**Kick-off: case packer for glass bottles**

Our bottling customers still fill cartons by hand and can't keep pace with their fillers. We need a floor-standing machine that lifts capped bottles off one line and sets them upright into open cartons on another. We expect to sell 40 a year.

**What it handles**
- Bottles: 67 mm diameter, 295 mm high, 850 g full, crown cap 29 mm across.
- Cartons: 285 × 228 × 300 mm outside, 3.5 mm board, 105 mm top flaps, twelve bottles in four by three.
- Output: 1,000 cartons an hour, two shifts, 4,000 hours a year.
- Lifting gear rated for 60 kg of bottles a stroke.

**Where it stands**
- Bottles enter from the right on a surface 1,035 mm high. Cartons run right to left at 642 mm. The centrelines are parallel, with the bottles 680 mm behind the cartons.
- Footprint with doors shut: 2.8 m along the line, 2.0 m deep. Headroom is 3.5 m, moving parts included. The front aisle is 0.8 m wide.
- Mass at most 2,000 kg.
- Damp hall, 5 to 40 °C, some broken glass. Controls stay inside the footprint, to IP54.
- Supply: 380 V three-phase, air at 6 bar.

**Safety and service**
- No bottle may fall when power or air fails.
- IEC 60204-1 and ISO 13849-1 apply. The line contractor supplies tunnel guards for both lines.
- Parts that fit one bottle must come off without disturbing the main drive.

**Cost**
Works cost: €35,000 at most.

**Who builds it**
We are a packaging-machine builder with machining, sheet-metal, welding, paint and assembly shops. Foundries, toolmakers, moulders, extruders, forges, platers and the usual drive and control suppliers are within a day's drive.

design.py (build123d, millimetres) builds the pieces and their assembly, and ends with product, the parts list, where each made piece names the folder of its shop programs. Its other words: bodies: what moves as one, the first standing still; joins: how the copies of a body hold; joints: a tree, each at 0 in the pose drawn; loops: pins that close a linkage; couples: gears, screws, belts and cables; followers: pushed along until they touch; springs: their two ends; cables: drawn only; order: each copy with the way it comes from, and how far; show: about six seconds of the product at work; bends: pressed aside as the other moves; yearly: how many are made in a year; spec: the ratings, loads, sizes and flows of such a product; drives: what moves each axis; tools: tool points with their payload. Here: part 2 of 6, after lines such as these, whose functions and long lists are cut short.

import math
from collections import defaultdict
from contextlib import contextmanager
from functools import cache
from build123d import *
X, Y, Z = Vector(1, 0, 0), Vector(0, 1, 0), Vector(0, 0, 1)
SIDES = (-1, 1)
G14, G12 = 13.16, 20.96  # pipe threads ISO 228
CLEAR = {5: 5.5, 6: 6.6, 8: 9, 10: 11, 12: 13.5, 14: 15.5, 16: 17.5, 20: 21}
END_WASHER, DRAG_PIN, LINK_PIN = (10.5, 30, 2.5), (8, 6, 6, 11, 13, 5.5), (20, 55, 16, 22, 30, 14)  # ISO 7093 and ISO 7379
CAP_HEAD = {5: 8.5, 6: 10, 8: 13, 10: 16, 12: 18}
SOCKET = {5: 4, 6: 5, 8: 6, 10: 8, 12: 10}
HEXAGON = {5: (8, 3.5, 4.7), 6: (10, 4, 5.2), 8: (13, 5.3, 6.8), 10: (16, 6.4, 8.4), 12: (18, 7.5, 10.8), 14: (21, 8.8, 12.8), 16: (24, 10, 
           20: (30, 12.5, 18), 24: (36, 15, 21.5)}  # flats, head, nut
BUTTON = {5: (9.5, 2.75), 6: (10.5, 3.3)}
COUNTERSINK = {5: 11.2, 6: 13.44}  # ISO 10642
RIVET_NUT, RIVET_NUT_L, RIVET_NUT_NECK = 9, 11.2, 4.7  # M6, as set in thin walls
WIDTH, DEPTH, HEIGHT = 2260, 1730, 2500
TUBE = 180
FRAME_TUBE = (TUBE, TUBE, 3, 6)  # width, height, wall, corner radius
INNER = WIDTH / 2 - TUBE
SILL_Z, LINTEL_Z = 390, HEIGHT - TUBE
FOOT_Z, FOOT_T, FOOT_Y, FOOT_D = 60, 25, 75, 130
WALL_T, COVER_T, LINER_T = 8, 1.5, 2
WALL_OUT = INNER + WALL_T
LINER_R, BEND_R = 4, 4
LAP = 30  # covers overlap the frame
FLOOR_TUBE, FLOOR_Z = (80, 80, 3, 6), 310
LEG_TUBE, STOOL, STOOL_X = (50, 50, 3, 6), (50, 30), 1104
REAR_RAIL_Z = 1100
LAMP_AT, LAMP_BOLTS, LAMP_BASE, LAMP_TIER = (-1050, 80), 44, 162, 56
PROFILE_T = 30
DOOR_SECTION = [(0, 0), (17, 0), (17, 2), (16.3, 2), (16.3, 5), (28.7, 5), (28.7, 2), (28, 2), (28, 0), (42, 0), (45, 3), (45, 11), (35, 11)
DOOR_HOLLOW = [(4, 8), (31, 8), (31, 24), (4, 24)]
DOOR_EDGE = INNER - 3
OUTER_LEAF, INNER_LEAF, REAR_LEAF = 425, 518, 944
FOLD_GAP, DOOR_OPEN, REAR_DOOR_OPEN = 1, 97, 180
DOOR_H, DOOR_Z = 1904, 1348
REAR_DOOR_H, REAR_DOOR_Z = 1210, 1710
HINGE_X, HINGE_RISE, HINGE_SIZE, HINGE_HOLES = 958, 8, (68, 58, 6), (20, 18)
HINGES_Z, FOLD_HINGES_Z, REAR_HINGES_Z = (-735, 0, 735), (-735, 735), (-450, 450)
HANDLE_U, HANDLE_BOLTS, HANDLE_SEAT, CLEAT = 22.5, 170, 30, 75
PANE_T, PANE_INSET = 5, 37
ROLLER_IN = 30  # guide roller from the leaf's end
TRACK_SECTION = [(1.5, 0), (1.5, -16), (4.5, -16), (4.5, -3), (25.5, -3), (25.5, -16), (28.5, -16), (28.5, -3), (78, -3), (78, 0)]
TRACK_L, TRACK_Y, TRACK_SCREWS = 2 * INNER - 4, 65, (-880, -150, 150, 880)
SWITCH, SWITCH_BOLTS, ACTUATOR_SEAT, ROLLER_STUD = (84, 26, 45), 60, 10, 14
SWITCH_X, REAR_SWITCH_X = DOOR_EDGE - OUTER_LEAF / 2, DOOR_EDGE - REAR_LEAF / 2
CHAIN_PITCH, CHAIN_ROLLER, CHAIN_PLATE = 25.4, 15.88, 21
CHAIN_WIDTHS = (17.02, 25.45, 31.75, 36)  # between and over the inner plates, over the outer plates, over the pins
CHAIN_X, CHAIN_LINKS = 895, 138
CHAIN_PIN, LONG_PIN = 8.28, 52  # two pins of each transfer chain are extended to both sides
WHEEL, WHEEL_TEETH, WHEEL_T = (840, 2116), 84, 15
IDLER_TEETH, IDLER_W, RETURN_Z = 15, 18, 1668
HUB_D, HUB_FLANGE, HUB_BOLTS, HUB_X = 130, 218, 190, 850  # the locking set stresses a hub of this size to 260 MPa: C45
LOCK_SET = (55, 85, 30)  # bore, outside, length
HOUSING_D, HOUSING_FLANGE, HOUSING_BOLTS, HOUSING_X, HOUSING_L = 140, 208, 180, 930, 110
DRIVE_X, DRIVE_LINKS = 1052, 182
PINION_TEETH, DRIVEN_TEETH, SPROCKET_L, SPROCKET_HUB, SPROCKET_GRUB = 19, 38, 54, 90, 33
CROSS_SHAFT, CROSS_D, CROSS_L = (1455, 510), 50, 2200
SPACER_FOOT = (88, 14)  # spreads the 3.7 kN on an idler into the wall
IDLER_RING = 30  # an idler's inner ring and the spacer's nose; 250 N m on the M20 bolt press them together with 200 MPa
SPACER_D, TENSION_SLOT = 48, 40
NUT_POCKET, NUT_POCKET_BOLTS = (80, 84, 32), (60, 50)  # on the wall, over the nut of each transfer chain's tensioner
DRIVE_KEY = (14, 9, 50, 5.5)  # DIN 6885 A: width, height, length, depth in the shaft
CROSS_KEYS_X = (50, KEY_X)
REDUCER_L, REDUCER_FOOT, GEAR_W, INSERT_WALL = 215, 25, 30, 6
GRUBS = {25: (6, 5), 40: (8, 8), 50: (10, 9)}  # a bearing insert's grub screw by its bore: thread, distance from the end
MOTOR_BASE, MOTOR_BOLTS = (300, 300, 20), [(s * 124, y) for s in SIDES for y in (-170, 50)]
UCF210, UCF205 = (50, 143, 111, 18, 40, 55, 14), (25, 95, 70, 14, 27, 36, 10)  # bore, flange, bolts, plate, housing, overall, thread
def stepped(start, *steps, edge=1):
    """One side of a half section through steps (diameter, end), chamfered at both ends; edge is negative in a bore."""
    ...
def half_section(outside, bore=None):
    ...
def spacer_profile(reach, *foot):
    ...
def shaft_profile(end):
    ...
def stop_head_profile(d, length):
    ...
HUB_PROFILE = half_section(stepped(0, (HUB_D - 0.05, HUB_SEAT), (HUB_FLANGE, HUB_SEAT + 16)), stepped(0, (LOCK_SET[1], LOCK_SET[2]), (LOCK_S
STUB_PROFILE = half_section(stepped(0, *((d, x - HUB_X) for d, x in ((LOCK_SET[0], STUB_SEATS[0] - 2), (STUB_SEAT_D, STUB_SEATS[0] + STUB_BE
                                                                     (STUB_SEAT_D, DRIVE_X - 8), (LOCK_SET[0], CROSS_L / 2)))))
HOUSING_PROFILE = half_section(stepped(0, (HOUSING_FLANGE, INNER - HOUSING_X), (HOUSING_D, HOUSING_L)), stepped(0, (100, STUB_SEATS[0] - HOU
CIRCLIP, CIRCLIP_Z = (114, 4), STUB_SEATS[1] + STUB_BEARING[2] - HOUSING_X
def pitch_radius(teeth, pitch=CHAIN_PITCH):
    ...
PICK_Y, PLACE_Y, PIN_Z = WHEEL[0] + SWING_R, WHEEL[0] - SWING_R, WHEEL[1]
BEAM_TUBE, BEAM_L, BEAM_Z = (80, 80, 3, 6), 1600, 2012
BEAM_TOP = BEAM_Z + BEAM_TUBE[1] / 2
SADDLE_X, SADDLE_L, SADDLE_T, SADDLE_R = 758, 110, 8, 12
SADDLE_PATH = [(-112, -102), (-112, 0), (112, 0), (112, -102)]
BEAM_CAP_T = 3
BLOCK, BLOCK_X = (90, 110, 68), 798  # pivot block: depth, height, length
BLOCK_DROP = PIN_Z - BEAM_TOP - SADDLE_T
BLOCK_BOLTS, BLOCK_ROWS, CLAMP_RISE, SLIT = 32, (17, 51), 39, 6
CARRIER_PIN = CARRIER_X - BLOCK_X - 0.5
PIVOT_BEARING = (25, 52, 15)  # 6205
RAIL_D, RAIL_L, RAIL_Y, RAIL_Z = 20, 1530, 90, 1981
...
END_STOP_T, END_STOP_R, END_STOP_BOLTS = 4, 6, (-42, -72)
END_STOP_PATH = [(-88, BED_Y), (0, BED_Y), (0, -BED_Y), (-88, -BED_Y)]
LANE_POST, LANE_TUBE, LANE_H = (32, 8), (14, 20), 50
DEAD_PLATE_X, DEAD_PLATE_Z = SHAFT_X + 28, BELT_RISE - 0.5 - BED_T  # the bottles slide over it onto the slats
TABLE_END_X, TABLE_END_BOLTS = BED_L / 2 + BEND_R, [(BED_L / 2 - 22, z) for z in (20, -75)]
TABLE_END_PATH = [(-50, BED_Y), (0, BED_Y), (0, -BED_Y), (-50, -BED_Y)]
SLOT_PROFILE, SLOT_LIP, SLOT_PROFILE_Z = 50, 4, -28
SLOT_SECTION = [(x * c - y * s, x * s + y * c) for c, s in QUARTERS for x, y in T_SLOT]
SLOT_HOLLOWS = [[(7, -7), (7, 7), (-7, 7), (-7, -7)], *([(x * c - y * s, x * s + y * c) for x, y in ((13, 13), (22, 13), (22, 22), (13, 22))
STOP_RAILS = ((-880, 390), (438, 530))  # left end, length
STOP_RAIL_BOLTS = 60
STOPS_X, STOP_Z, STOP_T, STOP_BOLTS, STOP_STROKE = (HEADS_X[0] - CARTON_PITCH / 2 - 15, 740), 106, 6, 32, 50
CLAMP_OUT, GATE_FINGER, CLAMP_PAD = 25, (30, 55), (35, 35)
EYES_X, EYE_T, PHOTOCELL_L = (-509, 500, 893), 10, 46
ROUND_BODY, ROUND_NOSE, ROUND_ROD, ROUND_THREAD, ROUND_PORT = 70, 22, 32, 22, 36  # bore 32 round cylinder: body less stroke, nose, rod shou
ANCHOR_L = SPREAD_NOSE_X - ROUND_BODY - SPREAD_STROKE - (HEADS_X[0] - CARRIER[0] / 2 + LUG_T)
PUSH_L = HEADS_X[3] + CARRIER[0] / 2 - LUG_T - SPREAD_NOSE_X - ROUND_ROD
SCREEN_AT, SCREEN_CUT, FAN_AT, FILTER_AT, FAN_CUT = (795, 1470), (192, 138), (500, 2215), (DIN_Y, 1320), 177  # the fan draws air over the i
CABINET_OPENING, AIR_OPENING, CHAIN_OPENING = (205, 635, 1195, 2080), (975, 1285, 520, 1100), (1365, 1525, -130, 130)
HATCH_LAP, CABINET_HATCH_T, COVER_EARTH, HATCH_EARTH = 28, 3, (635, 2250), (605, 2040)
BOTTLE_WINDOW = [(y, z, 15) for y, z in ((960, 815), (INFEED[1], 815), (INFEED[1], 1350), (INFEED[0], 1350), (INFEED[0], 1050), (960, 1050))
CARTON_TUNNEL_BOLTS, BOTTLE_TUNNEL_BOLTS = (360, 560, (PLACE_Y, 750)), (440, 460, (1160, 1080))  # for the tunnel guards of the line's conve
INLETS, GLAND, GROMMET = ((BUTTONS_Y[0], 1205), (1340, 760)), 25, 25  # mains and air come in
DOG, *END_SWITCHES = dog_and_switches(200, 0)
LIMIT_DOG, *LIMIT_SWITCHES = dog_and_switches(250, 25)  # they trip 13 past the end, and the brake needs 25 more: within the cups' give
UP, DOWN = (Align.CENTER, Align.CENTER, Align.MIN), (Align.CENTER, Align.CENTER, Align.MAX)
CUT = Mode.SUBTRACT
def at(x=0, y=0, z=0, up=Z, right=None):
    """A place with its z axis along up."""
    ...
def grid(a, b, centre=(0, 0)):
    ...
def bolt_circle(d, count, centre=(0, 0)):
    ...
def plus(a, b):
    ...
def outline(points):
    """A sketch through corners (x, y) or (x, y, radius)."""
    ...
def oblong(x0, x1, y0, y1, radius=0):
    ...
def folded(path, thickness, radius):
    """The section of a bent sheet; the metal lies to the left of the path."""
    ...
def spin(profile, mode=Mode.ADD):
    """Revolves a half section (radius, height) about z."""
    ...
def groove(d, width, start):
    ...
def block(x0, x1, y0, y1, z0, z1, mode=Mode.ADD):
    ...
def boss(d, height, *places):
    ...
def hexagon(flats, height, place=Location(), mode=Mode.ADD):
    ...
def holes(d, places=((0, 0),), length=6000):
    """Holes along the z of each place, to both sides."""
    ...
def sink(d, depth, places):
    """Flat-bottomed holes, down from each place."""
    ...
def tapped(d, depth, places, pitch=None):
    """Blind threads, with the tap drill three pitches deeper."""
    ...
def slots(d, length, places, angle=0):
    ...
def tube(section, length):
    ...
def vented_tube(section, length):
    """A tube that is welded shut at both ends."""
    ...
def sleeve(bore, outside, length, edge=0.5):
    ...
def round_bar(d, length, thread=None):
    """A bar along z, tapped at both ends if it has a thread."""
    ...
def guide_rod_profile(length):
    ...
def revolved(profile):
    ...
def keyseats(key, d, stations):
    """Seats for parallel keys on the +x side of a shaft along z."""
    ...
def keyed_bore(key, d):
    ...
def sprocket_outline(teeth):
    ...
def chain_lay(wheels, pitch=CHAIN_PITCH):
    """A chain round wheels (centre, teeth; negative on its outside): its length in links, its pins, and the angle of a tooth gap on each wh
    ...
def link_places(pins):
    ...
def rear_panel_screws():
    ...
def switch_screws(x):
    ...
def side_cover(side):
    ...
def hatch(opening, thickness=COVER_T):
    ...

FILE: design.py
def make_cabinet_hatch():
    with BuildPart() as part:
        add(hatch(CABINET_OPENING, CABINET_HATCH_T))
        holes(CLEAR[6], [HATCH_EARTH])
        with Locations(FILTER_AT):
            Box(FAN_CUT, FAN_CUT, 10, mode=CUT)
    return part.part


def make_air_hatch():
    return hatch(AIR_OPENING)


def make_chain_hatch():
    return hatch(CHAIN_OPENING)


def make_left_cover():
    with BuildPart() as part:
        side_cover(-1)
        holes(CLEAR[6], [COVER_EARTH])
        holes(GLAND + 0.2, INLETS[:1])
        holes(GROMMET, INLETS[1:])
        with Locations(SCREEN_AT):
            Box(*SCREEN_CUT, 10, mode=CUT)
        with Locations(FAN_AT):
            Box(FAN_CUT, FAN_CUT, 10, mode=CUT)
    return part.part


def make_right_cover():
    with BuildPart() as part:
        side_cover(1)
        extrude(outline(BOTTLE_WINDOW), COVER_T, mode=CUT)
        holes(CLEAR[6], grid(*BOTTLE_TUNNEL_BOLTS))
    return part.part


def make_rear_panel():
    with BuildPart() as part:
        extrude(oblong(-INNER - LAP, INNER + LAP, SILL_Z - LAP, REAR_RAIL_Z - 10, 5), COVER_T)
        holes(CLEAR[6], rear_panel_screws())
    return part.part


def make_rear_rail():
    return vented_tube(LEG_TUBE, 2 * INNER)


def make_floor_rail():
    return vented_tube(FLOOR_TUBE, 2 * INNER)


def make_table_leg():
    return vented_tube(LEG_TUBE, LEG_L)


def make_stool():
    with BuildPart() as part:
        Box(STOOL[0], STOOL[0], STOOL[1], align=UP)
        holes(8)
    return part.part


def make_motor_base():
    rear = DEPTH - TUBE - CROSS_SHAFT[0]
    with BuildPart() as part:
        extrude(oblong(-MOTOR_BASE[0] / 2, MOTOR_BASE[0] / 2, rear - MOTOR_BASE[1], rear), MOTOR_BASE[2])
        holes(16, MOTOR_BOLTS)
    return part.part


def make_bearing_pad():
    with BuildPart() as part:
        extrude(oblong(-PAD[0] / 2, PAD[0] / 2, -PAD[1] / 2, PAD[1] / 2, 8), PAD[2])
        holes(14, [(0, s * PILLOW_BOLTS / 2) for s in SIDES])
    return part.part


def make_stay_bracket():
    """Its root is as high as the lintel's face, so that it bears on the tube's top and bottom walls."""
    y, z = plus(ROCKER_AT, STAY_ARM)
    root, corner = TUBE - y, FRAME_TUBE[3]
    with BuildPart() as part:
        extrude(outline([(root, LINTEL_Z + corner - z), (30, -30, 25), (30, HEIGHT - z, 25), (root + 60, HEIGHT - z), (root, HEIGHT - corner - z)]), LEVER_T)
        holes(16)
    return part.part


# ---------------------------------------------------------------- doors

def door_bar(length, front=(), back=(), handle=False, rollers=False, actuator=False):
    """A mitred length of door profile along z, tapped for hinges on its front or back."""
    middle = length / 2
    with BuildPart() as part:
        extrude(outline(DOOR_SECTION), length)
        extrude(outline(DOOR_HOLLOW), length, mode=CUT)
        split(bisect_by=Plane((0, 0, 0), z_dir=(-1, 0, 1)))
        split(bisect_by=Plane((0, 0, length), z_dir=(-1, 0, -1)))
        if front:
            sink(6, 8, [at(DOOR_EDGE - HINGE_X + HINGE_HOLES[0], 0, middle + z + s * HINGE_HOLES[1], -Y) for z in front for s in SIDES])
        if back:
            sink(6, 6, [at(HINGE_HOLES[0] - FOLD_GAP / 2, PROFILE_T, middle + z + s * HINGE_HOLES[1], Y) for z in back for s in SIDES])
        if handle:
            holes(6, [at(HANDLE_U, 0, middle + s * HANDLE_BOLTS / 2, Y) for s in SIDES])
        if rollers:
            sink(CLEAR[6], 4, [at(0, PROFILE_T / 2, z, -X) for z in (ROLLER_IN, length - ROLLER_IN)])
        if actuator:
            sink(5, 6, [at(HANDLE_U, PROFILE_T, middle + s * SWITCH_BOLTS / 2, Y) for s in SIDES])
    return part.part


def make_hinge_stile():
    return door_bar(DOOR_H, front=HINGES_Z)


def make_handle_stile():
    return door_bar(DOOR_H, back=FOLD_HINGES_Z, handle=True)


def make_fold_stile():
    return door_bar(DOOR_H, back=FOLD_HINGES_Z)


def make_meeting_stile():
    return door_bar(DOOR_H)


def make_rear_hinge_stile():
    return door_bar(REAR_DOOR_H, front=REAR_HINGES_Z)


def make_rear_handle_stile():
    return door_bar(REAR_DOOR_H, handle=True)


def make_outer_door_rail():
    return door_bar(OUTER_LEAF, actuator=True)


def make_inner_door_rail():
    return door_bar(INNER_LEAF, rollers=True)


def make_rear_door_rail():
    return door_bar(REAR_LEAF, actuator=True)


def pane(width, height):
    with BuildPart() as part:
        Box(width - 2 * PANE_INSET, height - 2 * PANE_INSET, PANE_T, align=UP)
    return part.part


def make_outer_pane():
    return pane(OUTER_LEAF, DOOR_H)


def make_inner_pane():
    return pane(INNER_LEAF, DOOR_H)


def make_rear_pane():
    return pane(REAR_LEAF, REAR_DOOR_H)


def make_door_track():
    with BuildPart() as part:
        extrude(outline(TRACK_SECTION), TRACK_L / 2, both=True)
        holes(CLEAR[6], [at(TRACK_Y, 0, x, Y) for x in (*TRACK_SCREWS, *switch_screws(SWITCH_X))])
    return part.part


# ---------------------------------------------------------------- transfer drive

def make_large_sprocket():
    with BuildPart() as part:
        extrude(sprocket_outline(WHEEL_TEETH), WHEEL_T)
        holes(HUB_D)
        holes(CLEAR[12], bolt_circle(HUB_BOLTS, 6))
        holes(12, [DOG, LIMIT_DOG])
    return part.part


def make_sprocket_hub():
    with BuildPart() as part:
        spin(HUB_PROFILE)
        holes(12, bolt_circle(HUB_BOLTS, 6))
    return part.part


def make_stub_shaft():
    return revolved(STUB_PROFILE)


def make_stub_housing():
    with BuildPart() as part:
        spin(HOUSING_PROFILE)
        sink(CIRCLIP[0], CIRCLIP[1] + 0.15, [at(z=CIRCLIP_Z + CIRCLIP[1] + 0.15)])  # groove DIN 472
        holes(12, bolt_circle(HOUSING_BOLTS, 6))
    return part.part


def make_cross_shaft():
    """One half; the two meet in the gearbox's hollow shaft."""
    with BuildPart() as part:
        boss(CROSS_D, CROSS_L / 2)
        keyseats(DRIVE_KEY, CROSS_D, CROSS_KEYS_X)
    return part.part


def make_idler_spacer():
    return revolved(spacer_profile(INNER - CHAIN_X))


def make_long_idler_spacer():
    return revolved(spacer_profile(DRIVE_X - WALL_OUT, SPACER_FOOT))


def make_nut_pocket():
    """It keeps a tensioner's nut from turning, wherever that stands in its slot, and shuts it off from the side wall."""
    flats, _, height = HEXAGON[20]
    reach = TENSION_SLOT / 2
    with BuildPart() as part:
        Box(*NUT_POCKET, align=UP)
        chamfer(part.edges().group_by(Axis.Z)[-1].filter_by(Axis.X), 8)
        extrude(oblong(-flats / 2 - 0.2, flats / 2 + 0.2, -reach - 18, reach + 18, 4), height + 1, mode=CUT)
        extrude(oblong(-12, 12, -reach - 12, reach + 12, 4), NUT_POCKET[2] - 3, mode=CUT)  # for the bolt's end
        holes(CLEAR[8], grid(*NUT_POCKET_BOLTS))
    return part.part


def make_chain_carrier():
    """The journal that the beam hangs on; its flange takes the inner ends of the chain's two long pins."""
    with BuildPart() as part:
        spin(CARRIER_PROFILE)
        holes(YOKE_PIN_HOLE, YOKE_PINS)
        with Locations(*(at(*point, CARRIER_FLANGE[1]) for point in YOKE_SCREWS)):
            CounterSinkHole(CLEAR[6] / 2, COUNTERSINK[6] / 2, CARRIER_FLANGE[1], 90)
        tapped(10, 22, [at(z=CARRIER_PIN)])
    return part.part


def make_yoke_bridge():
    with BuildPart() as part:
        with Locations((BRIDGE_X, 0)):
            Box(*BRIDGE, align=UP)
        holes(CLEAR[6], YOKE_SCREWS)
    return part.part


def make_yoke_cheek():
    """It takes the outer ends of the long pins, and the guide roller in line with the journal."""
    with BuildPart() as part:
        with Locations((BRIDGE_X + (BRIDGE[0] - YOKE_CHEEK[0]) / 2, 0)):
            Box(*YOKE_CHEEK, align=UP)
        holes(YOKE_PIN_HOLE, YOKE_PINS)
        holes(6, YOKE_SCREWS)
        holes(FOLLOWER_STUD[0])
    return part.part


def make_roller_bar():
    """The roller runs on its +x edge; the mitres lead it in."""
    width, thickness = ROLLER_BAR
    half, lead = ROLLER_BAR_L / 2, width * math.tan(math.radians(ROLLER_BAR_MITRE))
    with BuildPart() as part:
        extrude(Plane.XZ * outline([(width / 2, -half), (width / 2, half), (-width / 2, half + lead), (-width / 2, -half - lead)]), thickness / 2, both=True)
        with Locations(*(at(0, thickness / 2, z, Y) for z in ROLLER_BAR_SCREWS)):
            CounterSinkHole(CLEAR[6] / 2, COUNTERSINK[6] / 2, thickness, 90)
    return part.part


# ---------------------------------------------------------------- beam

def make_beam_tube():
    with BuildPart() as part:
        tube(BEAM_TUBE, BEAM_L)
        sink(RIVET_NUT, BEAM_TUBE[2], [at(y, BEAM_TUBE[1] / 2, BEAM_L / 2 + MANIFOLD_X + x, Y) for x, y in (*STAND_BOLTS, (VESSEL_X, 0))])
    return part.part


def make_beam_cap():
    """Welded all round, it shuts the tube and leads the saddle's pull into both side walls."""
    width, height, _, radius = BEAM_TUBE
    with BuildPart() as part:
        extrude(oblong(-width / 2, width / 2, -height / 2, height / 2, radius), BEAM_CAP_T)
    return part.part


def make_beam_saddle():
    with BuildPart() as part:
        extrude(folded(SADDLE_PATH, SADDLE_T, SADDLE_R), SADDLE_L)
        holes(CLEAR[10], [at(s * BLOCK_BOLTS, 0, BLOCK_X - SADDLE_X + z, Y) for s in SIDES for z in BLOCK_ROWS])
    return part.part


def make_rail_rib():
    half, floor = BEAM_TUBE[0] / 2, BEAM_TOP - BEAM_TUBE[1] - RAIL_Z
    with BuildPart() as part:
        extrude(oblong(-RIB_END, RIB_END, -28, 21, 8), RAIL_RIB_T)
        block(-half - 0.2, half + 0.2, floor, 50, 0, RAIL_RIB_T, CUT)
        holes(RAIL_SEAT, [(s * RAIL_Y, 0) for s in SIDES])
        sink(6, RIB_END - RAIL_Y, [at(s * RIB_END, 0, RAIL_RIB_T / 2, s * X) for s in SIDES])
    return part.part


def make_head_rail():
    return revolved(guide_rod_profile(RAIL_L))


def make_pivot_block():
    """Split at the top: two screws draw it shut on the bearings of the chain's pin."""
    depth, height, length = BLOCK
    with BuildPart() as part:
        block(-depth / 2, depth / 2, -BLOCK_DROP, height - BLOCK_DROP, 0, length)
        holes(PIVOT_BEARING[1])
        block(-SLIT / 2, SLIT / 2, 0, height, 0, length, CUT)
        tapped(10, 20, [at(s * BLOCK_BOLTS, -BLOCK_DROP, z, -Y) for s in SIDES for z in BLOCK_ROWS])
        sink(CLEAR[8], depth / 2, [at(-depth / 2, CLAMP_RISE, z, -X) for z in BLOCK_ROWS])
        sink(8, depth / 2, [at(depth / 2, CLAMP_RISE, z, X) for z in BLOCK_ROWS])
    return part.part


def make_pivot_spacer():
    return sleeve(*PIVOT_SPACER)


def make_link_lug():
    with BuildPart() as part:
        extrude(outline([(-32, BEAM_TOP - PIN_Z), (32, BEAM_TOP - PIN_Z), (32, 32, 15), (-32, 32, 15)]), LEVER_T)
        holes(16)
    return part.part


def make_level_arm():
    root, face = BEAM_TUBE[0] / 2 - LEVEL_ARM[0], BEAM_TUBE[1] - 2 * BEAM_TUBE[3]
    low = BEAM_Z - PIN_Z - face / 2
    with BuildPart() as part:
        extrude(outline([(root, low), (root + 20, low), (root + 20, low + 20), (root + 32, low + 32), (28, -20, 20), (28, 38, 20), (root, low + face)]), LEVER_T)
        holes(16)
    return part.part


def make_manifold():
    width, depth, height = MANIFOLD
    with BuildPart() as part:
        Box(*MANIFOLD, align=UP)
        sink(19, height - 22, [at(z=height)])  # gallery
        sink(G12, 14, [at(z=height), at(width / 2, 0, AIR_LINE_Z - MANIFOLD_Z, X)])
        sink(19, width / 2, [at(width / 2, 0, AIR_LINE_Z - MANIFOLD_Z, X)])
        ports = [*(at(0, -depth / 2, z, -Y) for z in MANIFOLD_PORTS), at(0, depth / 2, SWITCH_PORT, Y)]
        sink(G14, 10, ports)
        sink(11.8, depth / 2, ports)
    return part.part


def make_manifold_stand():
    return vented_tube(LEG_TUBE, STAND_L)


def make_stand_foot():
    with BuildPart() as part:
        extrude(oblong(-34, 64, -34, 34, 5), STAND_T)
        holes(CLEAR[6], STAND_BOLTS)
    return part.part


# ---------------------------------------------------------------- heads

def bush_screws():
    return [p for centre in grid(2 * BUSH_X, 2 * RAIL_Y) for p in grid(*BUSH_BOLTS, centre)]


def lug_screws(side):
    return [(side * (CARRIER[0] - LUG_T) / 2, s * LUG_BOLTS - RAIL_Y) for s in SIDES]


def make_head_carrier():
    length, width, thickness = CARRIER
    with BuildPart() as part:
        Box(*CARRIER, align=UP)
        holes(CLEAR[6], bush_screws() + lug_screws(-1) + lug_screws(1))
        holes(CLEAR[8], [(s * DRAG_AT[0], DRAG_AT[1]) for s in SIDES])
        tapped(6, 14, [at(x, y, thickness / 2, X * math.copysign(1, x)) for x, y in grid(length, 2 * RAIL_Y)])
    return part.part


def make_hook_cheek():
    """The head hangs in its two hooks, and lifts out for another bottle size."""
    top, neck = CARRIER_Z + CARRIER[2] - HOOK_Z, CLEAR[10]
    with BuildPart() as part:
        extrude(outline([(-110, -22, 10), (-45, -22, 10), (-45, 60, 15), (45, 60, 15), (45, -22, 10), (110, -22, 10), (110, top), (-110, top)]), CHEEK_T)
        slots(neck, HOOK_LIFT, [(s * HOOK_Y, HOOK_LIFT / 2) for s in SIDES], 90)
        slots(neck, 40, [(s * HOOK_Y - 20, HOOK_LIFT) for s in SIDES])
        holes(CLEAR[8], [(s * TIE_Y, TIE_Z - HOOK_Z) for s in SIDES])
        holes(CLEAR[6], [(s * RAIL_Y, top - CARRIER[2] / 2) for s in SIDES])
    return part.part


def make_tie_rod():
    return round_bar(TIE_D, CARRIER[0], 8)


def make_hook_rod():
    return revolved(HOOK_ROD_PROFILE)


def make_hook_collar():
    return sleeve(*HOOK_COLLAR)


def make_distributor_hanger():
    drop = HOOK_Z - DISTRIBUTOR_Z - DISTRIBUTOR[2] / 2
    with BuildPart() as part:
        Box(BRACKET[0], BRACKET[0], drop + 16, align=UP)
        holes(TIE_D + 0.03, [at(z=drop, up=X)])
        tapped(6, 14, [at(up=-Z)])
        sink(6, 16, [at(z=drop + 16)])
    return part.part


def make_head_hanger():
    base = CUP_PLATE_Z + HEAD_BAR_H
    with BuildPart() as part:
        extrude(folded(HANGER_PATH, HANGER_T, BEND_R), HANGER_BOLT[1] + 15, both=True)
        extrude(oblong(10 - HANGER_BOLT[1], HANGER_BOLT[1] - 10, -30, 118, 15).moved(at(up=-X, right=Z)), 40, both=True, mode=CUT)  # the tubes' window
        holes(CLEAR[10], [at(0, HOOK_Z - base, s * HOOK_Y, X) for s in SIDES])
        holes(CLEAR[6], [at(HANGER_BOLT[0], 0, s * HANGER_BOLT[1], Y) for s in SIDES])
    return part.part


def make_head_bar():
    with BuildPart() as part:
        extrude(outline(HEAD_BAR_SECTION), CUP_PLATE[0] / 2, both=True)
        holes(CLEAR[6], [at(0, HEAD_BAR_BOLT, s * CUP_PITCH, X) for s in SIDES])
        tapped(6, 15, [at(HANGER_BOLT[1] - CUP_PLATE[1] / 2, HEAD_BAR_H, s * (HANGER_X + HANGER_BOLT[0]), Y) for s in SIDES])
    return part.part


def make_cup_plate():
    with BuildPart() as part:
        Box(*CUP_PLATE, align=UP)
        holes(STEM_GUIDE, CUPS)
        sink(*CUP_POCKET, [at(*point, 0, -Z) for point in CUPS])
        tapped(6, 20, [at(x, y, HEAD_BAR_BOLT, Y * math.copysign(1, y)) for x, y in grid(2 * CUP_PITCH, CUP_PLATE[1])])
    return part.part


def make_spread_lug():
    base = CARRIER_Z + CARRIER[2]
    with BuildPart() as part:
        extrude(outline([(-27, 0), (27, 0), (27, SPREAD_Z - base + 18, 15), (-27, SPREAD_Z - base + 18, 15)]), LUG_T)
        holes(RAIL_D + 3, [(0, BUSH_RISE)])
        holes(CLEAR[10], [(0, SPREAD_Z - base)])
        tapped(6, 15, [at(s * LUG_BOLTS, 0, LUG_T / 2, -Y) for s in SIDES])
    return part.part


def make_anchor_rod():
    return round_bar(TIE_D, ANCHOR_L, 10)


def make_push_rod():
    return round_bar(TIE_D, PUSH_L, 10)


def make_drag_post():
    with BuildPart() as part:
        boss(DRAG_D, DRAG_RISE)
        tapped(6, 14, [at(z=DRAG_RISE)])
        tapped(8, 16, [at(up=-Z)])
    return part.part


def make_drag_link():
    """Its slot lets a head run ahead by the spread, and then takes the next one along."""
    shut = HEAD_PITCH - 2 * DRAG_AT[0]
    with BuildPart() as part:
        extrude(oblong(-11, shut + SPREAD + 12, -9, 9, 5), DRAG_T)
        holes(CLEAR[6])
        slots(DRAG_PIN[0] + 0.4, SPREAD, [(shut + SPREAD / 2, 0)])
    return part.part


def make_cup_holder():
    with BuildPart() as part:
        spin(HOLDER_PROFILE)
        extrude(Plane.YZ * outline(AIR_NOTCH), 12, both=True, mode=CUT)  # lets the air out round the liner
    return part.part


def make_cup_ring():
    return revolved(RING_PROFILE)


def make_cup_sleeve():
    return revolved(SLEEVE_PROFILE)


def make_cup_liner():
    return revolved(LINER_PROFILE)


def make_cup_insert():
    return revolved(INSERT_PROFILE)


def make_cup_screw():
    with BuildPart() as part:
        spin(CUP_SCREW_PROFILE)
        groove(*AIR_GROOVE, AIR_HOLE_Z - AIR_GROOVE[1] / 2)
        sink(CUP_SCREW_BORE[0], CUP_SCREW_BORE[1], [at(z=CUP_SCREW_L)])
        holes(3, [at(z=AIR_HOLE_Z, up=X)])
        block(-12, 12, -DRIVER_SLOT[0] / 2, DRIVER_SLOT[0] / 2, -CUP_SCREW_HEAD, DRIVER_SLOT[1] - CUP_SCREW_HEAD, CUT)
    return part.part


def make_cup_stem():
    return revolved(STEM_PROFILE)


def make_cup_spring():
    return sleeve(SPRING_D - 2 * SPRING_WIRE, SPRING_D, SPRING_L, 0)

# ---------------------------------------------------------------- levelling linkage

def eye(bore):
    """The end of an arm; the tube is welded on its flat."""
    with BuildPart() as part:
        add(sleeve(bore, EYE_D, EYE_W, 1))
        block(EYE_FLAT, EYE_D, -EYE_D, EYE_D, 0, EYE_W, CUT)
    return part.part


def make_arm_eye():
    return eye(BUSH[0])


def make_elbow_eye():
    return eye(ELBOW_BUSH)


def make_rocker_hub():
    return eye(ROCKER_BORE)


def make_link_tube():
    return vented_tube(ARM_TUBE, LINK_L - 2 * EYE_FLAT)


def make_rocker_tube():
    return vented_tube(ARM_TUBE, ROCKER_L - 2 * EYE_FLAT)


def make_rocker_shaft():
    return round_bar(ROCKER_D, ROCKER_SHAFT_L)


def make_elbow_shaft():
    with BuildPart() as part:
        Cylinder(ELBOW_D / 2, ELBOW_L)
        holes(ELBOW_PIN[0], [at(z=x + LEVER_T / 2, up=Vector(-arm[1], arm[0]).normalized(), right=Z) for x, arm in CRANKS])
    return part.part


def crank(arm):
    length, half = math.hypot(*arm), CRANK_W / 2
    with BuildPart() as part:
        extrude(outline([(-half, -half, 20), (half, -half), (length + 25, -20, 15), (length + 25, 20, 15), (half, half), (-half, half, 20)]), LEVER_T)
        holes(ELBOW_D + 0.02)
        holes(16, [(length, 0)])
        holes(ELBOW_PIN[0], [at(z=LEVER_T / 2, up=Y)])
    return part.part


def make_level_crank():
    return crank(LEVEL_ARM)


def make_stay_crank():
    return crank(STAY_ARM)


# ---------------------------------------------------------------- guide frame and lifts

def make_guide_tube():
    with BuildPart() as part:
        tube(GUIDE_TUBE, GUIDE_L)
    return part.part


def make_guide_end():
    with BuildPart() as part:
        Box(*GUIDE_TUBE[:2], GUIDE_SPAN, align=UP)  # solid under the studs' nuts
        holes(CLEAR[12], [at(z=y - PLACE_Y + GUIDE_SPAN / 2, up=Y) for y in STUDS_Y])
    return part.part


def make_guide_bar():
    with BuildPart() as part:
        Box(*GUIDE_BAR, GUIDE_SPAN, align=UP)
        holes(CLEAR[5], [at(z=(GUIDE_SPAN + s * ROW_PITCH) / 2, up=X) for s in SIDES])
    return part.part


def tongue(path, thickness, radius, width):
    with BuildPart() as part:
        extrude(folded(path, thickness, radius), width / 2, both=True)
        tips = [e for e in part.edges() if abs(e.length - thickness) < 0.01 and e.center().Y < -TONGUE_R]
        fillet(tips, min(TONGUE_R, 0.4 * width))
    return part.part


def make_long_tongue():
    return tongue(TONGUE_PATH, TONGUE_T, BEND_R, TONGUE_W)


def make_side_tongue():
    """A spring leaf: it leans in to find its way past the carton's flap, and the bottles press it back."""
    with BuildPart() as part:
        add(tongue(LEAF_PATH, LEAF_T, LEAF_R, LEAF_W))
        holes(CLEAR[5], [at(0, -GUIDE_BAR[1] / 2, s * ROW_PITCH / 2, X) for s in SIDES])
    return part.part


def make_lift_rod():
    return revolved(guide_rod_profile(LIFT_ROD_L))


def make_support_packer():
    with BuildPart() as part:
        Box(*SUPPORT[:2], PACKER_T, align=UP)
        holes(CLEAR[6], [(s * SUPPORT_BOLTS / 2, 0) for s in SIDES])
    return part.part


def slider_screws():
    return [p for s in SIDES for p in grid(2 * SLIDER_BOLTS, 2 * SLIDER_BOLTS, (0, s * LIFT_RODS))]


def make_lift_plate():
    reach = LIFT_X - STUD_X
    with BuildPart() as part:
        extrude(outline([(-32, -114, 6), (40, -114, 6), (reach + 22, -40, 6), (reach + 22, 138, 6), (-32, 138, 6)]), LIFT_PLATE_T)
        holes(RAIL_D + 3, [(0, s * LIFT_RODS) for s in SIDES])
        holes(CLEAR[6], slider_screws())
        holes(CLEAR[12], [(0, 0), *((reach, y - LIFT_Y) for y in STUDS_Y)])
    return part.part


def make_slide_block():
    with BuildPart() as part:
        Box(*SLIDER, align=UP)
        holes(BUSH[0])
        tapped(6, 15, [at(x, y, 0, -Z) for x, y in grid(2 * SLIDER_BOLTS, 2 * SLIDER_BOLTS)])
    return part.part


def make_rod_coupler():
    with BuildPart() as part:
        boss(COUPLER_D, COUPLER_L)
        tapped(16, 30, [at(z=COUPLER_L)], FINE)
        tapped(12, 22, [at(up=-Z)])
    return part.part


def make_cylinder_angle():
    width, height, wall = LIFT_ANGLE
    with BuildPart() as part:
        extrude(outline([(0, 0), (width, 0), (width, wall), (wall, wall), (wall, height), (0, height)]), LIFT_ANGLE_L / 2, both=True)
        holes(CLEAR[8], [at(x, 0, z, Y) for x, z in grid(LIFT_BOLTS, LIFT_BOLTS, (INNER - LIFT_X, 0))])
        holes(CLEAR[8], [at(0, ANGLE_BOLTS[1], s * ANGLE_BOLTS[0], X) for s in SIDES])
    return part.part


def make_lift_hood():
    with BuildPart() as part:
        extrude(folded(HOOD_PATH, COVER_T, HOOD_R), HOOD_H)
        holes(CLEAR[5], [at(x, 0, z, Y) for x, z in HOOD_BOLTS])
        extrude(Plane.YZ * oblong(*HOOD_SLOT), 2 * COVER_T, both=True, mode=CUT)
    return part.part


# ---------------------------------------------------------------- conveyors

def bracket_bolts(stations):
    return [(x, z) for x in stations for z in BRACKET_BOLTS]


def stop_rail_bolts():
    return [(x, SLOT_PROFILE_Z) for start, length in STOP_RAILS for x in (start + STOP_RAIL_BOLTS, start + length - STOP_RAIL_BOLTS)]


def lane_bolts():
    return [(LANE_END - END_STOP_T - TABLE_X + x, BRACKET_BOLTS[1]) for x in END_STOP_BOLTS]


def bed_side(bolts, rear, end_covers=False):
    """A folded channel along z, with the holes of both shafts' bearings."""
    way = -1 if rear else 1
    through = lambda points: [at(0, z, way * x, X) for x, z in points]
    with BuildPart() as part:
        extrude(folded(BED_PATH, BED_T, BEND_R), BED_L / 2, both=True)
        holes(SHAFT_D + 15, through((s * SHAFT_X, 0) for s in SIDES))
        holes(CLEAR[10], through([p for s in SIDES for p in grid(UCF205[2], UCF205[2], (s * SHAFT_X, 0))] + [plus((-SHAFT_X, 0), TORQUE_ARM)] * rear))
        holes(CLEAR[8], through(bolts))
        if end_covers:
            holes(RIVET_NUT, through((s * x, z) for x, z in TABLE_END_BOLTS for s in SIDES))
    return part.part


def make_conveyor_front():
    return bed_side(bracket_bolts(CARTON_BRACKETS_X) + stop_rail_bolts(), False)


def make_conveyor_rear():
    return bed_side(bracket_bolts(CARTON_BRACKETS_X), True)


def make_table_front():
    return bed_side(bracket_bolts([*TABLE_BRACKETS_X, LANE_HANG[0] - TABLE_X]) + lane_bolts(), False, end_covers=True)


def make_table_rear():
    return bed_side(bracket_bolts([*TABLE_BRACKETS_X, LANE_HANG[0] - TABLE_X]) + lane_bolts(), True, end_covers=True)


def make_table_end():
    """It closes the bed in front of a sprocket."""
    with BuildPart() as part:
        extrude(folded(TABLE_END_PATH, BED_T, BEND_R).moved(at(z=BED_LOW)), DEAD_PLATE_Z - BED_LOW)
        with BuildSketch(Plane.XZ):
            with Locations(*((x - TABLE_END_X, z) for x, z in TABLE_END_BOLTS)):
                SlotCenterToCenter(20, CLEAR[6], rotation=90)
        extrude(amount=2 * BED_Y, both=True, mode=CUT)
    return part.part


def tail_plate(start):
    with BuildPart() as part:
        extrude(oblong(start, TABLE_END_X + BED_T, -BED_Y - BED_T, BED_Y + BED_T, BEND_R + BED_T), BED_T)
    return part.part


def make_dead_plate():
    return tail_plate(DEAD_PLATE_X)


def make_tail_pan():
    """It closes the bed from below where this stands out of the machine."""
    return tail_plate(WIDTH / 2 - TABLE_X - LAP)


def make_bed_bar():
    with BuildPart() as part:
        Box(*BED_BAR, 2 * (BED_Y - BED_T))
        holes(6, [at(z=s * WEAR_Y, up=Y) for s in SIDES])
    return part.part


def make_return_bar():
    return round_bar(RETURN_D, 2 * (BED_Y - BED_T))


def make_bearer():
    with BuildPart() as part:
        Box(*BEARER, BEARER_L)
        holes(CLEAR[8], [at(z=s * BEARER_BOLTS, up=Y) for s in SIDES])
    return part.part


def make_wear_strip():
    with BuildPart() as part:
        Box(*WEAR_STRIP, WEAR_L)
        with Locations(*(at(0, WEAR_STRIP[1] / 2, x, Y) for x in BED_BARS_X)):
            CounterSinkHole(CLEAR[6] / 2, COUNTERSINK[6] / 2 + WEAR_SINK, WEAR_STRIP[1], 90)
    return part.part


def make_drive_shaft():
    with BuildPart() as part:
        spin(shaft_profile(DRIVE_END))
        keyseats(SLAT_KEY, SHAFT_D, [0, GEARBOX_Y])
        tapped(10, 22, [at(z=DRIVE_END)])
    return part.part


def make_tail_shaft():
    with BuildPart() as part:
        spin(shaft_profile(SHAFT_END))
        keyseats(SLAT_KEY, SHAFT_D, [0])
    return part.part


def make_rail_bracket():
    top = BRACKET_Z + BRACKET_L
    with BuildPart() as part:
        with Locations((0, 0, BRACKET_Z)):
            Box(*BRACKET, BRACKET_L, align=UP)
        holes(CLEAR[8], [at(z=z, up=Y) for z in BRACKET_BOLTS])
        holes(ADJUSTER_D + 0.2, [at(z=ADJUSTER_Z, up=Y)])
        sink(8, top - ADJUSTER_Z, [at(z=top)])
    return part.part


def make_rail_adjuster():
    with BuildPart() as part:
        spin(ADJUSTER_PROFILE)
        groove(*RELIEF, -RELIEF[1])
    return part.part


def make_carton_rail():
    with BuildPart() as part:
        extrude(outline(RAIL_SECTION), BED_L / 2, both=True)
        holes(8, [at(0, ADJUSTER_Z - RAIL_LOW, x, X) for x in RAIL_HOLES_X])
        holes(5, [at(0, COVER_SCREW_Z, 0, X)])
    return part.part


def make_rail_cover():
    with BuildPart() as part:
        extrude(outline(RAIL_COVER_SECTION), BED_L / 2, both=True)
        with Locations(at(-RAIL_COVER_T, COVER_SCREW_Z, 0, -X)):
            CounterSinkHole(CLEAR[5] / 2, COUNTERSINK[5] / 2, RAIL_COVER_T, 90)
    return part.part


def make_bottle_guard():
    start, end = LANE_END - TABLE_X + 10, BED_L / 2
    with BuildPart() as part:
        extrude(outline([(start, 92, 5), (end, 92, 5), (end, 202, 5), (start + 135, 202, 5), (start + 105, 170, 5), (start, 170, 5)]), GUARD_T)
        holes(8, [(x, ADJUSTER_Z) for x in TABLE_BRACKETS_X])
        holes(6, [(x, GUARD_ROD_Z) for x in ROD_BLOCKS_X])
    return part.part


def make_guard_rod():
    """It stiffens the free end of the front guard."""
    with BuildPart() as part:
        boss(*GUARD_ROD)
        holes(CLEAR[6], [at(z=x - GUARD_ROD_X, up=X) for x in ROD_BLOCKS_X])
    return part.part


def make_rod_block():
    with BuildPart() as part:
        Box(*ROD_BLOCK)
        holes(GUARD_ROD[0] + 0.5, [at(up=X)])
        holes(CLEAR[6])
    return part.part


def make_lane_plate():
    """Heights from the table; the arm towards its infeed end hangs on the lane rod."""
    x, top = LANE_HANG[0] - LANE_END, LANE_HANG[1] - TABLE_Z
    with BuildPart() as part:
        extrude(outline([(0, 5), (LANE_L, 5, 10), (LANE_L, LANE_H, 10), (x - 60, LANE_H, 10), (x + 25, top + 20, 10), (x - 16, top + 20, 10), (x - 100, LANE_H, 10), (0, LANE_H)]), LANE_T)
        holes(CLEAR[12], [(x, top)])
    return part.part


def make_lane_rib():
    with BuildPart() as part:
        Box(*LANE_RIB)
    return part.part


def make_end_stop():
    with BuildPart() as part:
        extrude(folded(END_STOP_PATH, END_STOP_T, END_STOP_R), BELT_RISE + 85)
        block(-25, 10, -2 * BED_Y, 2 * BED_Y, 0, BELT_RISE + 5, CUT)  # the chain runs on under it
        holes(CLEAR[8], [at(x, 0, BRACKET_BOLTS[1], Y) for x in END_STOP_BOLTS])
    return part.part


def make_lane_post():
    top = LANE_HANG[1] - TABLE_Z + BELT_RISE
    with BuildPart() as part:
        extrude(oblong(-LANE_POST[0] / 2, LANE_POST[0] / 2, BRACKET_Z, top + 22, 5), LANE_POST[1])
        holes(CLEAR[8], [(0, z) for z in BRACKET_BOLTS])
        holes(CLEAR[12], [(0, top)])
    return part.part


def make_lane_spacer():
    return sleeve(*LANE_TUBE, ROW_PITCH - LANE_T, 0)


def make_end_spacer():
    return sleeve(*LANE_TUBE, BED_Y - LANES_Y[-1] - LANE_T / 2, 0)


def stop_rail(length):
    with BuildPart() as part:
        extrude(outline(SLOT_SECTION), length)
        for hollow in SLOT_HOLLOWS:
            extrude(outline(hollow), length, mode=CUT)
    return part.part


def make_gate_rail():
    return stop_rail(STOP_RAILS[0][1])


def make_clamp_rail():
    return stop_rail(STOP_RAILS[1][1])


def make_stop_bracket():
    with BuildPart() as part:
        extrude(outline([(-50, -95, 6), (50, -95, 6), (50, 55, 6), (26, 75, 6), (26, STOP_Z + 24, 12), (-26, STOP_Z + 24, 12), (-26, 75, 6), (-50, 55, 6)]), STOP_T)
        holes(22.5, [(0, STOP_Z)])
        slots(CLEAR[8], 50, [(s * STOP_BOLTS, SLOT_PROFILE_Z) for s in SIDES], 90)
    return part.part


def stop_head(d, length):
    with BuildPart() as part:
        spin(stop_head_profile(d, length))
        tapped(10, ROUND_THREAD + 1, [at(up=-Z)])
    return part.part


def make_gate_finger():
    return stop_head(*GATE_FINGER)


def make_clamp_pad():
    return stop_head(*CLAMP_PAD)


def make_photocell_bracket():
    with BuildPart() as part:
        extrude(outline([(-13, -60, 5), (13, -60, 5), (13, 75, 5), (17, 85, 5), (17, STOP_Z + 18, 10), (-17, STOP_Z + 18, 10), (-17, 85, 5), (-13, 75, 5)]), EYE_T)
        holes(18, [(0, STOP_Z)])
        slots(CLEAR[8], 30, [(0, SLOT_PROFILE_Z)], 90)
    return part.part


# ---------------------------------------------------------------- standard fasteners

def shank(d, length):
    return [(0, -length), (d / 2 - 0.6, -length), (d / 2, 0.6 - length)]


def cap_screw(d, length):
    head = CAP_HEAD[d] / 2
    with BuildPart() as part:
        spin([*shank(d, length), (d / 2, 0), (head, 0), (head, 0.9 * d), (head - 0.09 * d, d), (0, d)])
        hexagon(SOCKET[d], d, at(z=0.45 * d), CUT)
    return part.part


def button_screw(d, length):
    head, height = BUTTON[d]
    with BuildPart() as part:
        spin([*shank(d, length), (d / 2, 0), (head / 2, 0), (head / 2, 0.15 * height), (0.45 * head, 0.4 * height), (0.25 * head, height), (0, height)])
        hexagon(d - 2, d, at(z=0.35 * height), CUT)
    return part.part


def countersunk_screw(d, length):
    with BuildPart() as part:
        spin([*shank(d, length), (d / 2, -0.62 * d), (1.12 * d, 0), (0, 0)])
        hexagon(d - 2, d, at(z=-0.4 * d), CUT)
    return part.part


def set_screw(d, length):
    with BuildPart() as part:
        spin([*shank(d, length), (d / 2, 0), (0, 0)])
        hexagon(d / 2, d, at(z=-0.45 * d), CUT)
    return part.part


def bolt(d, length):
    with BuildPart() as part:
        spin([*shank(d, length), (d / 2, 0), (0, 0)])
        hexagon(*HEXAGON[d][:2])
    return part.part


def nut(d, flats=None, height=None):
    with BuildPart() as part:
        hexagon(flats or HEXAGON[d][0], height or HEXAGON[d][2])
        holes(d)
    return part.part


def stud(d, length):
    return revolved([*shank(d, length), (d / 2, 0), (0, 0)])


def shoulder_screw(shoulder, length, d, thread, head, height):
    with BuildPart() as part:
        spin([*shank(d, length + thread), (d / 2, -length), (shoulder / 2 - 0.025, -length), (shoulder / 2 - 0.025, 0), (head / 2, 0), (head / 2, height), (0, height)])
        hexagon(shoulder / 2, height, at(z=0.4 * height), CUT)
    return part.part


def parallel_key(key):
    width, height, length, _ = key
    with BuildPart() as part:
        with BuildSketch():
            SlotOverall(length, width)
        extrude(amount=height)
    return part.part


def make_slot_nut():
    with BuildPart() as part:
        block(-11, 11, -8, 8, -5, 0)
        block(-11, 11, -4.1, 4.1, 0, 3)
        holes(8)
    return part.part


def make_rivet_nut():  # its flush head and the fold behind the wall are left off
    return revolved([(3, -RIVET_NUT_L), (RIVET_NUT / 2, -RIVET_NUT_L), (RIVET_NUT / 2, 0), (3.6, 0), (3.6, -RIVET_NUT_NECK), (3, -RIVET_NUT_NECK)])


def make_circlip():
    with BuildPart() as part:
        add(sleeve(98, *CIRCLIP, 0))
        block(0, CIRCLIP[0], -12, 12, 0, CIRCLIP[1], CUT)
    return part.part


def collar(bore, outside, width, grub):
    with BuildPart() as part:
        add(sleeve(bore, outside, width))
        sink(grub, outside / 2, [at(outside / 2, 0, width / 2, X)])
    return part.part


# ---------------------------------------------------------------- bought units: frame and doors

def make_levelling_foot():
    with BuildPart() as part:
        spin([(0, 0), (FOOT_D / 2, 0), (FOOT_D / 2, 9, 4), (20, 15), (16, 20), (12, 20), (12, 150), (0, 150)])
        hexagon(26, 14, at(z=20))
    return part.part


def make_lamp_base():
    with BuildPart() as part:
        spin([(0, 0), (28, 0), (28, 6), (16, 6), (16, 45), (13, 50), (13, 85), (20, 102), (30, 110), (31, LAMP_BASE), (0, LAMP_BASE)])
        boss(44, 30, at(0, -15, 68, Y))
        holes(CLEAR[5], [(0, s * LAMP_BOLTS / 2) for s in SIDES], 12)
    return part.part


def lamp_tier():
    return revolved([(0, 0), (31, 0), (31, LAMP_TIER, 2), (0, LAMP_TIER)])


def hinge_leaf(side):
    """The axis is z; the leaf lies on the plane y = HINGE_RISE."""
    width, height, thickness = HINGE_SIZE
    third = height / 6
    with BuildPart() as part:
        extrude(oblong(side * 7.5, side * width / 2, -height / 2, height / 2, 3).moved(at(0, HINGE_RISE, 0, -Y)), thickness)
        for z0, z1 in [(-third, third)] if side > 0 else [(-height / 2, -third - 0.1), (third + 0.1, height / 2)]:
            boss(14, z1 - z0, (0, 0, z0))
            block(0, side * 11, HINGE_RISE - thickness, 6, z0, z1)
        if side > 0:
            holes(6.1)
        else:
            Cylinder(3, height)
        with Locations(*(at(side * HINGE_HOLES[0], HINGE_RISE - thickness, s * HINGE_HOLES[1], -Y) for s in SIDES)):
            CounterSinkHole(CLEAR[6] / 2, COUNTERSINK[6] / 2, thickness, 90)
    return part.part


def make_handle():
    reach = HANDLE_BOLTS / 2
    with BuildPart() as part:
        extrude(oblong(-13, 13, -reach - 14, reach + 14, 12), 42)
        fillet(part.edges().group_by(Axis.Z)[-1], 6)
        extrude(oblong(16 - reach, reach - 16, -20, 29, 14).moved(at(up=X)), 20, both=True, mode=CUT)
        holes(CLEAR[6], [(0, s * reach) for s in SIDES])
        sink(11, 42 - HANDLE_SEAT, [at(0, s * reach, 42) for s in SIDES])
    return part.part


def make_corner_cleat():
    (u0, v0), _, (u1, v1), _ = DOOR_HOLLOW
    with BuildPart() as part:
        block(u0, CLEAT, v0, v1, u0, u1)
        block(u0, u1, v0, v1, u0, CLEAT)
        sink(6, ROLLER_STUD + 4, [at(ROLLER_IN, PROFILE_T / 2, 0, -Z), at(0, PROFILE_T / 2, ROLLER_IN, -X)])
    return part.part


def band(width, height, u0, u1, v0, v1, mode=Mode.ADD):
    """A band round a door leaf, u in from its edge and v behind its face."""
    ring = oblong(u0, width - u0, u0 - height / 2, height / 2 - u0) - oblong(u1, width - u1, u1 - height / 2, height / 2 - u1)
    extrude(ring.moved(at(0, v1, 0, -Y)), v1 - v0, mode=mode)


def gasket(width, height):
    with BuildPart() as part:
        band(width, height, 35, 47, 11, 19)
        band(width, height, PANE_INSET, 50, (PROFILE_T - PANE_T) / 2 + 0.35, (PROFILE_T + PANE_T) / 2 - 0.35, CUT)  # each lip is squeezed by a fifth
    return part.part


def slot_cover(width, height, handle):
    with BuildPart() as part:
        band(width, height, 17, 28, 0.5, 2)
        band(width, height, 16.3, 28.7, 2, 5)
        if handle:
            holes(CLEAR[6], [at(width - HANDLE_U, 0, s * HANDLE_BOLTS / 2, Y) for s in SIDES])
    return part.part


def make_guide_roller():
    return revolved([*shank(6, ROLLER_STUD), (3, 0), (6, 0), (6, 6), (9.9, 6), (9.9, 14), (0, 14)])


def make_door_actuator():
    height, places = TRACK_Y - SWITCH[1] / 2 - PROFILE_T, [(s * SWITCH_BOLTS / 2, 0) for s in SIDES]
    with BuildPart() as part:
        Box(SWITCH[0], 40, height, align=UP)
        holes(CLEAR[5], places)
        sink(10, height - ACTUATOR_SEAT, [at(*place, height) for place in places])
    return part.part


def make_door_switch():
    with BuildPart() as part:
        Box(*SWITCH, align=UP)
        fillet(part.edges().filter_by(Axis.Z), 3)
        holes(CLEAR[6], [(s * SWITCH_BOLTS / 2, 0) for s in SIDES])
    return part.part


# ---------------------------------------------------------------- bought units: drives

def chain_link(inside, outside, pin, pin_length):
    with BuildPart() as link:
        with BuildSketch():
            SlotCenterToCenter(CHAIN_PITCH, CHAIN_PLATE)
        extrude(amount=outside / 2, both=True)
        Box(3 * CHAIN_PITCH, CHAIN_PITCH, inside, mode=CUT)
        boss(pin, pin_length, *((s * CHAIN_PITCH / 2, 0, -pin_length / 2) for s in SIDES))
        if pin == CHAIN_ROLLER:
            holes(8.4, [(s * CHAIN_PITCH / 2, 0) for s in SIDES])
    return link.part.solid()


def roller_chain(wheels):
    between, inner, outer, pins = CHAIN_WIDTHS
    links = chain_link(inner + 0.1, outer, CHAIN_PIN, pins), chain_link(between, inner, CHAIN_ROLLER, between)
    return Part(Compound([links[k % 2].moved(place) for k, place in enumerate(link_places(chain_lay(wheels)[1]))]).wrapped)


def make_long_pins():
    """What the two extended pins stand out of a transfer chain; they carry the yoke, and travel with it."""
    with BuildPart() as part:
        boss(CHAIN_PIN, (LONG_PIN - CHAIN_WIDTHS[3]) / 2, *(at(*point, s * CHAIN_WIDTHS[3] / 2, s * Z) for point in YOKE_PINS for s in SIDES))
    return part.part


def make_idler():
    with BuildPart() as part:
        extrude(sprocket_outline(IDLER_TEETH), 8, both=True)
        holes(IDLER_RING + 0.1)
        sink(47, 1, [at(z=8 * s, up=s * Z) for s in SIDES])
    return part.part


def hub_sprocket(teeth, hub):
    extrude(sprocket_outline(teeth), 8, both=True)
    boss(hub, SPROCKET_L - 8)


def make_drive_pinion():
    with BuildPart() as part:
        hub_sprocket(PINION_TEETH, SPROCKET_HUB)
        keyed_bore(DRIVE_KEY, CROSS_D)
        sink(10, SPROCKET_HUB / 2, [at(0, SPROCKET_HUB / 2, SPROCKET_GRUB, Y)])
    return part.part


def make_driven_sprocket():
    """A locking set clamps it, so that the reversing torque finds no play."""
    with BuildPart() as part:
        hub_sprocket(DRIVEN_TEETH, HUB_D)
        holes(LOCK_SET[0] + 0.1)
        sink(*LOCK_SET[1:], [at(z=SPROCKET_L - 8)])
    return part.part


def make_cam_follower():  # ring and stud are drawn as one
    (d, width), stud_r = FOLLOWER, FOLLOWER_STUD[0] / 2
    with BuildPart() as part:
        spin([*shank(*FOLLOWER_STUD), (stud_r, 0), (7.5, 0), (7.5, 0.6), (d / 2, 0.6), (d / 2, width), (0, width)])
        hexagon(4, 4, at(z=width - 4), CUT)
    return part.part


def make_locking_set():
    bore, outside, length = LOCK_SET
    with BuildPart() as part:
        add(sleeve(bore, outside, length))
        for x, y in bolt_circle((bore + outside) / 2, 10):
            boss(12, 7, (x, y, length))
            hexagon(6, 5, at(x, y, length + 3), CUT)
    return part.part


def bearing_ring(bearing, inner):
    bore, outside, width = bearing
    race = round(bore + 0.32 * (outside - bore), 1)
    balls = lambda play: stepped(0, (race + 2 * play, width / 3 - play), (race + 6 + 2 * play, 2 * width / 3 + play), (race + 2 * play, width), edge=0.3 - 12 * play)
    return revolved(half_section(balls(0), stepped(0, (bore, width), edge=-0.5)) if inner else half_section(stepped(0, (outside, width), edge=0.5), balls(0.05)))


def flange_unit(unit):
    bore, flange, bolts, plate, housing, _, thread = unit
    with BuildPart() as part:
        extrude(oblong(-flange / 2, flange / 2, -flange / 2, flange / 2, (flange - bolts) / 2), plate)
        spin([(0, plate), (bolts / 2, plate), (0.46 * bolts, housing), (0, housing)])
        boss(6, bolts / 2 + 8, at(z=(plate + housing) / 2, up=-Y))  # grease nipple
        holes(bore + 2 * INSERT_WALL + 0.1)
        holes(thread + 2, grid(bolts, bolts))
    return part.part


def insert_ring(bore, start, end):
    with BuildPart() as part:
        boss(bore + 2 * INSERT_WALL, end - start, (0, 0, start))
        holes(bore)
        sink(GRUBS[bore][0], bore / 2, [at(0, bore / 2 + INSERT_WALL, end - GRUBS[bore][1], Y)])
    return part.part


def make_pillow_block():
    with BuildPart() as part:
        block(-92, 92, -PILLOW_H, PILLOW_FOOT - PILLOW_H, -27, 27)
        block(-45, 45, -PILLOW_H, 0, -16, 16)
        Cylinder(49, 35)
        holes(ROCKER_D + 2 * INSERT_WALL + 0.1)
        holes(17, [at(s * PILLOW_BOLTS / 2, up=Y) for s in SIDES])
    return part.part


def motor_shell(d, start, end):
    """A finned motor along z."""
    boss(d - 20, end - start, (0, 0, start))
    with Locations((0, 0, start + 12)):
        with PolarLocations(d / 2 - 8, 16):
            Box(16, 4, end - start - 24, align=UP)
    boss(d, 12, (0, 0, start), (0, 0, end - 12))


def make_main_reducer():
    drop = FLOOR_Z + MOTOR_BASE[2] - CROSS_SHAFT[1]
    with BuildPart() as part:
        extrude(outline([(-REDUCER_L, drop), (92, drop), (92, 108, 60), (-REDUCER_L, 108, 15)]), 80, both=True)
        block(-200, 80, drop, drop + REDUCER_FOOT, -145, 145)
        Cylinder(55, 200)
        holes(70.1)
        holes(141, length=GEAR_W + 0.1)
        holes(CLEAR[16], [at(y, 0, x, Y) for x, y in MOTOR_BOLTS])
    return part.part


def make_main_motor():
    with BuildPart() as part:
        motor_shell(200, 0, 270)
        block(-60, 60, 80, 150, 70, 200)  # terminal box
    return part.part


def make_main_brake():
    return revolved([(0, 270), (100, 270), (100, 410, 25), (0, 410)])


def make_main_encoder():
    return revolved([(0, 410), (32, 410), (32, 465, 4), (0, 465)])


def hollow_shaft(key, bore, outside, length):
    with BuildPart() as part:
        Cylinder(outside / 2, length)
        Cylinder(outside, GEAR_W)  # the output gear
        keyed_bore(key, bore)
    return part.part


def make_worm_reducer():
    with BuildPart() as part:
        extrude(oblong(-68, 68, -104, 68, 22), 52, both=True)
        block(0, TORQUE_ARM[0] + 14, TORQUE_ARM[1] - 16, TORQUE_ARM[1] + 16, 46, 52)  # torque arm with its bush
        boss(22, GEARBOX_Y - BED_Y - 46, (*TORQUE_ARM, 46))
        holes(40.1)
        holes(81, length=GEAR_W + 0.1)
        holes(CLEAR[10], [TORQUE_ARM])
    return part.part


def make_conveyor_motor():
    with BuildPart() as part:
        motor_shell(136, 0, 170)
        spin([(0, 170), (68, 170), (68, 240, 18), (0, 240)])
        block(55, 105, -36, 36, 60, 140)  # terminal box
    return part.part


def make_slat_chain():
    pins = chain_lay(SLAT_WHEELS, SLAT_PITCH)[1]
    top = BELT_RISE - pitch_radius(SLAT_TEETH, SLAT_PITCH)
    with BuildPart() as part:
        with BuildSketch():
            with Locations(*(place * Pos(0, SLAT_T / 2 - top) for place in link_places(pins))):
                Rectangle(SLAT_PITCH - 2, SLAT_T)
        extrude(amount=SLAT_W / 2, both=True)
        with BuildSketch():
            with Locations(*pins):
                RegularPolygon(6.5, 8, rotation=22.5)
        extrude(amount=SLAT_HINGE / 2, both=True)
    return part.part


def make_slat_sprocket():
    radius = pitch_radius(SLAT_TEETH, SLAT_PITCH)
    with BuildPart() as part:
        Cylinder(radius, 50)
        boss(50, 45)
        holes(13.6, bolt_circle(2 * radius, SLAT_TEETH))
        keyed_bore(SLAT_KEY, SHAFT_D)
        sink(8, 25, [at(0, 25, SLAT_GRUB, Y)])
    return part.part


# ---------------------------------------------------------------- bought units: guides and air

def make_ball_bush_block():
    with BuildPart() as part:
        Box(*BUSH_BLOCK, align=UP)
        chamfer(part.edges().group_by(Axis.Z)[-1].filter_by(Axis.X), 7)
        holes(RAIL_D + 0.04, [at(z=BUSH_RISE, up=X)])
        sink(6, 12, [at(x, y, 0, -Z) for x, y in grid(*BUSH_BOLTS)])
    return part.part


def make_rod_support():
    width, length, height = SUPPORT
    with BuildPart() as part:
        Box(width, length, SUPPORT_FOOT, align=UP)
        Box(width / 2, length, height, align=UP)
        holes(RAIL_D, [at(z=SUPPORT_H, up=Y)])
        block(-1, 1, -length, length, SUPPORT_H, height, CUT)
        boss(5, width / 2, at(-width / 4, 0, height - 5, X))  # clamp screw
        holes(CLEAR[6], [(s * SUPPORT_BOLTS / 2, 0) for s in SIDES])
    return part.part
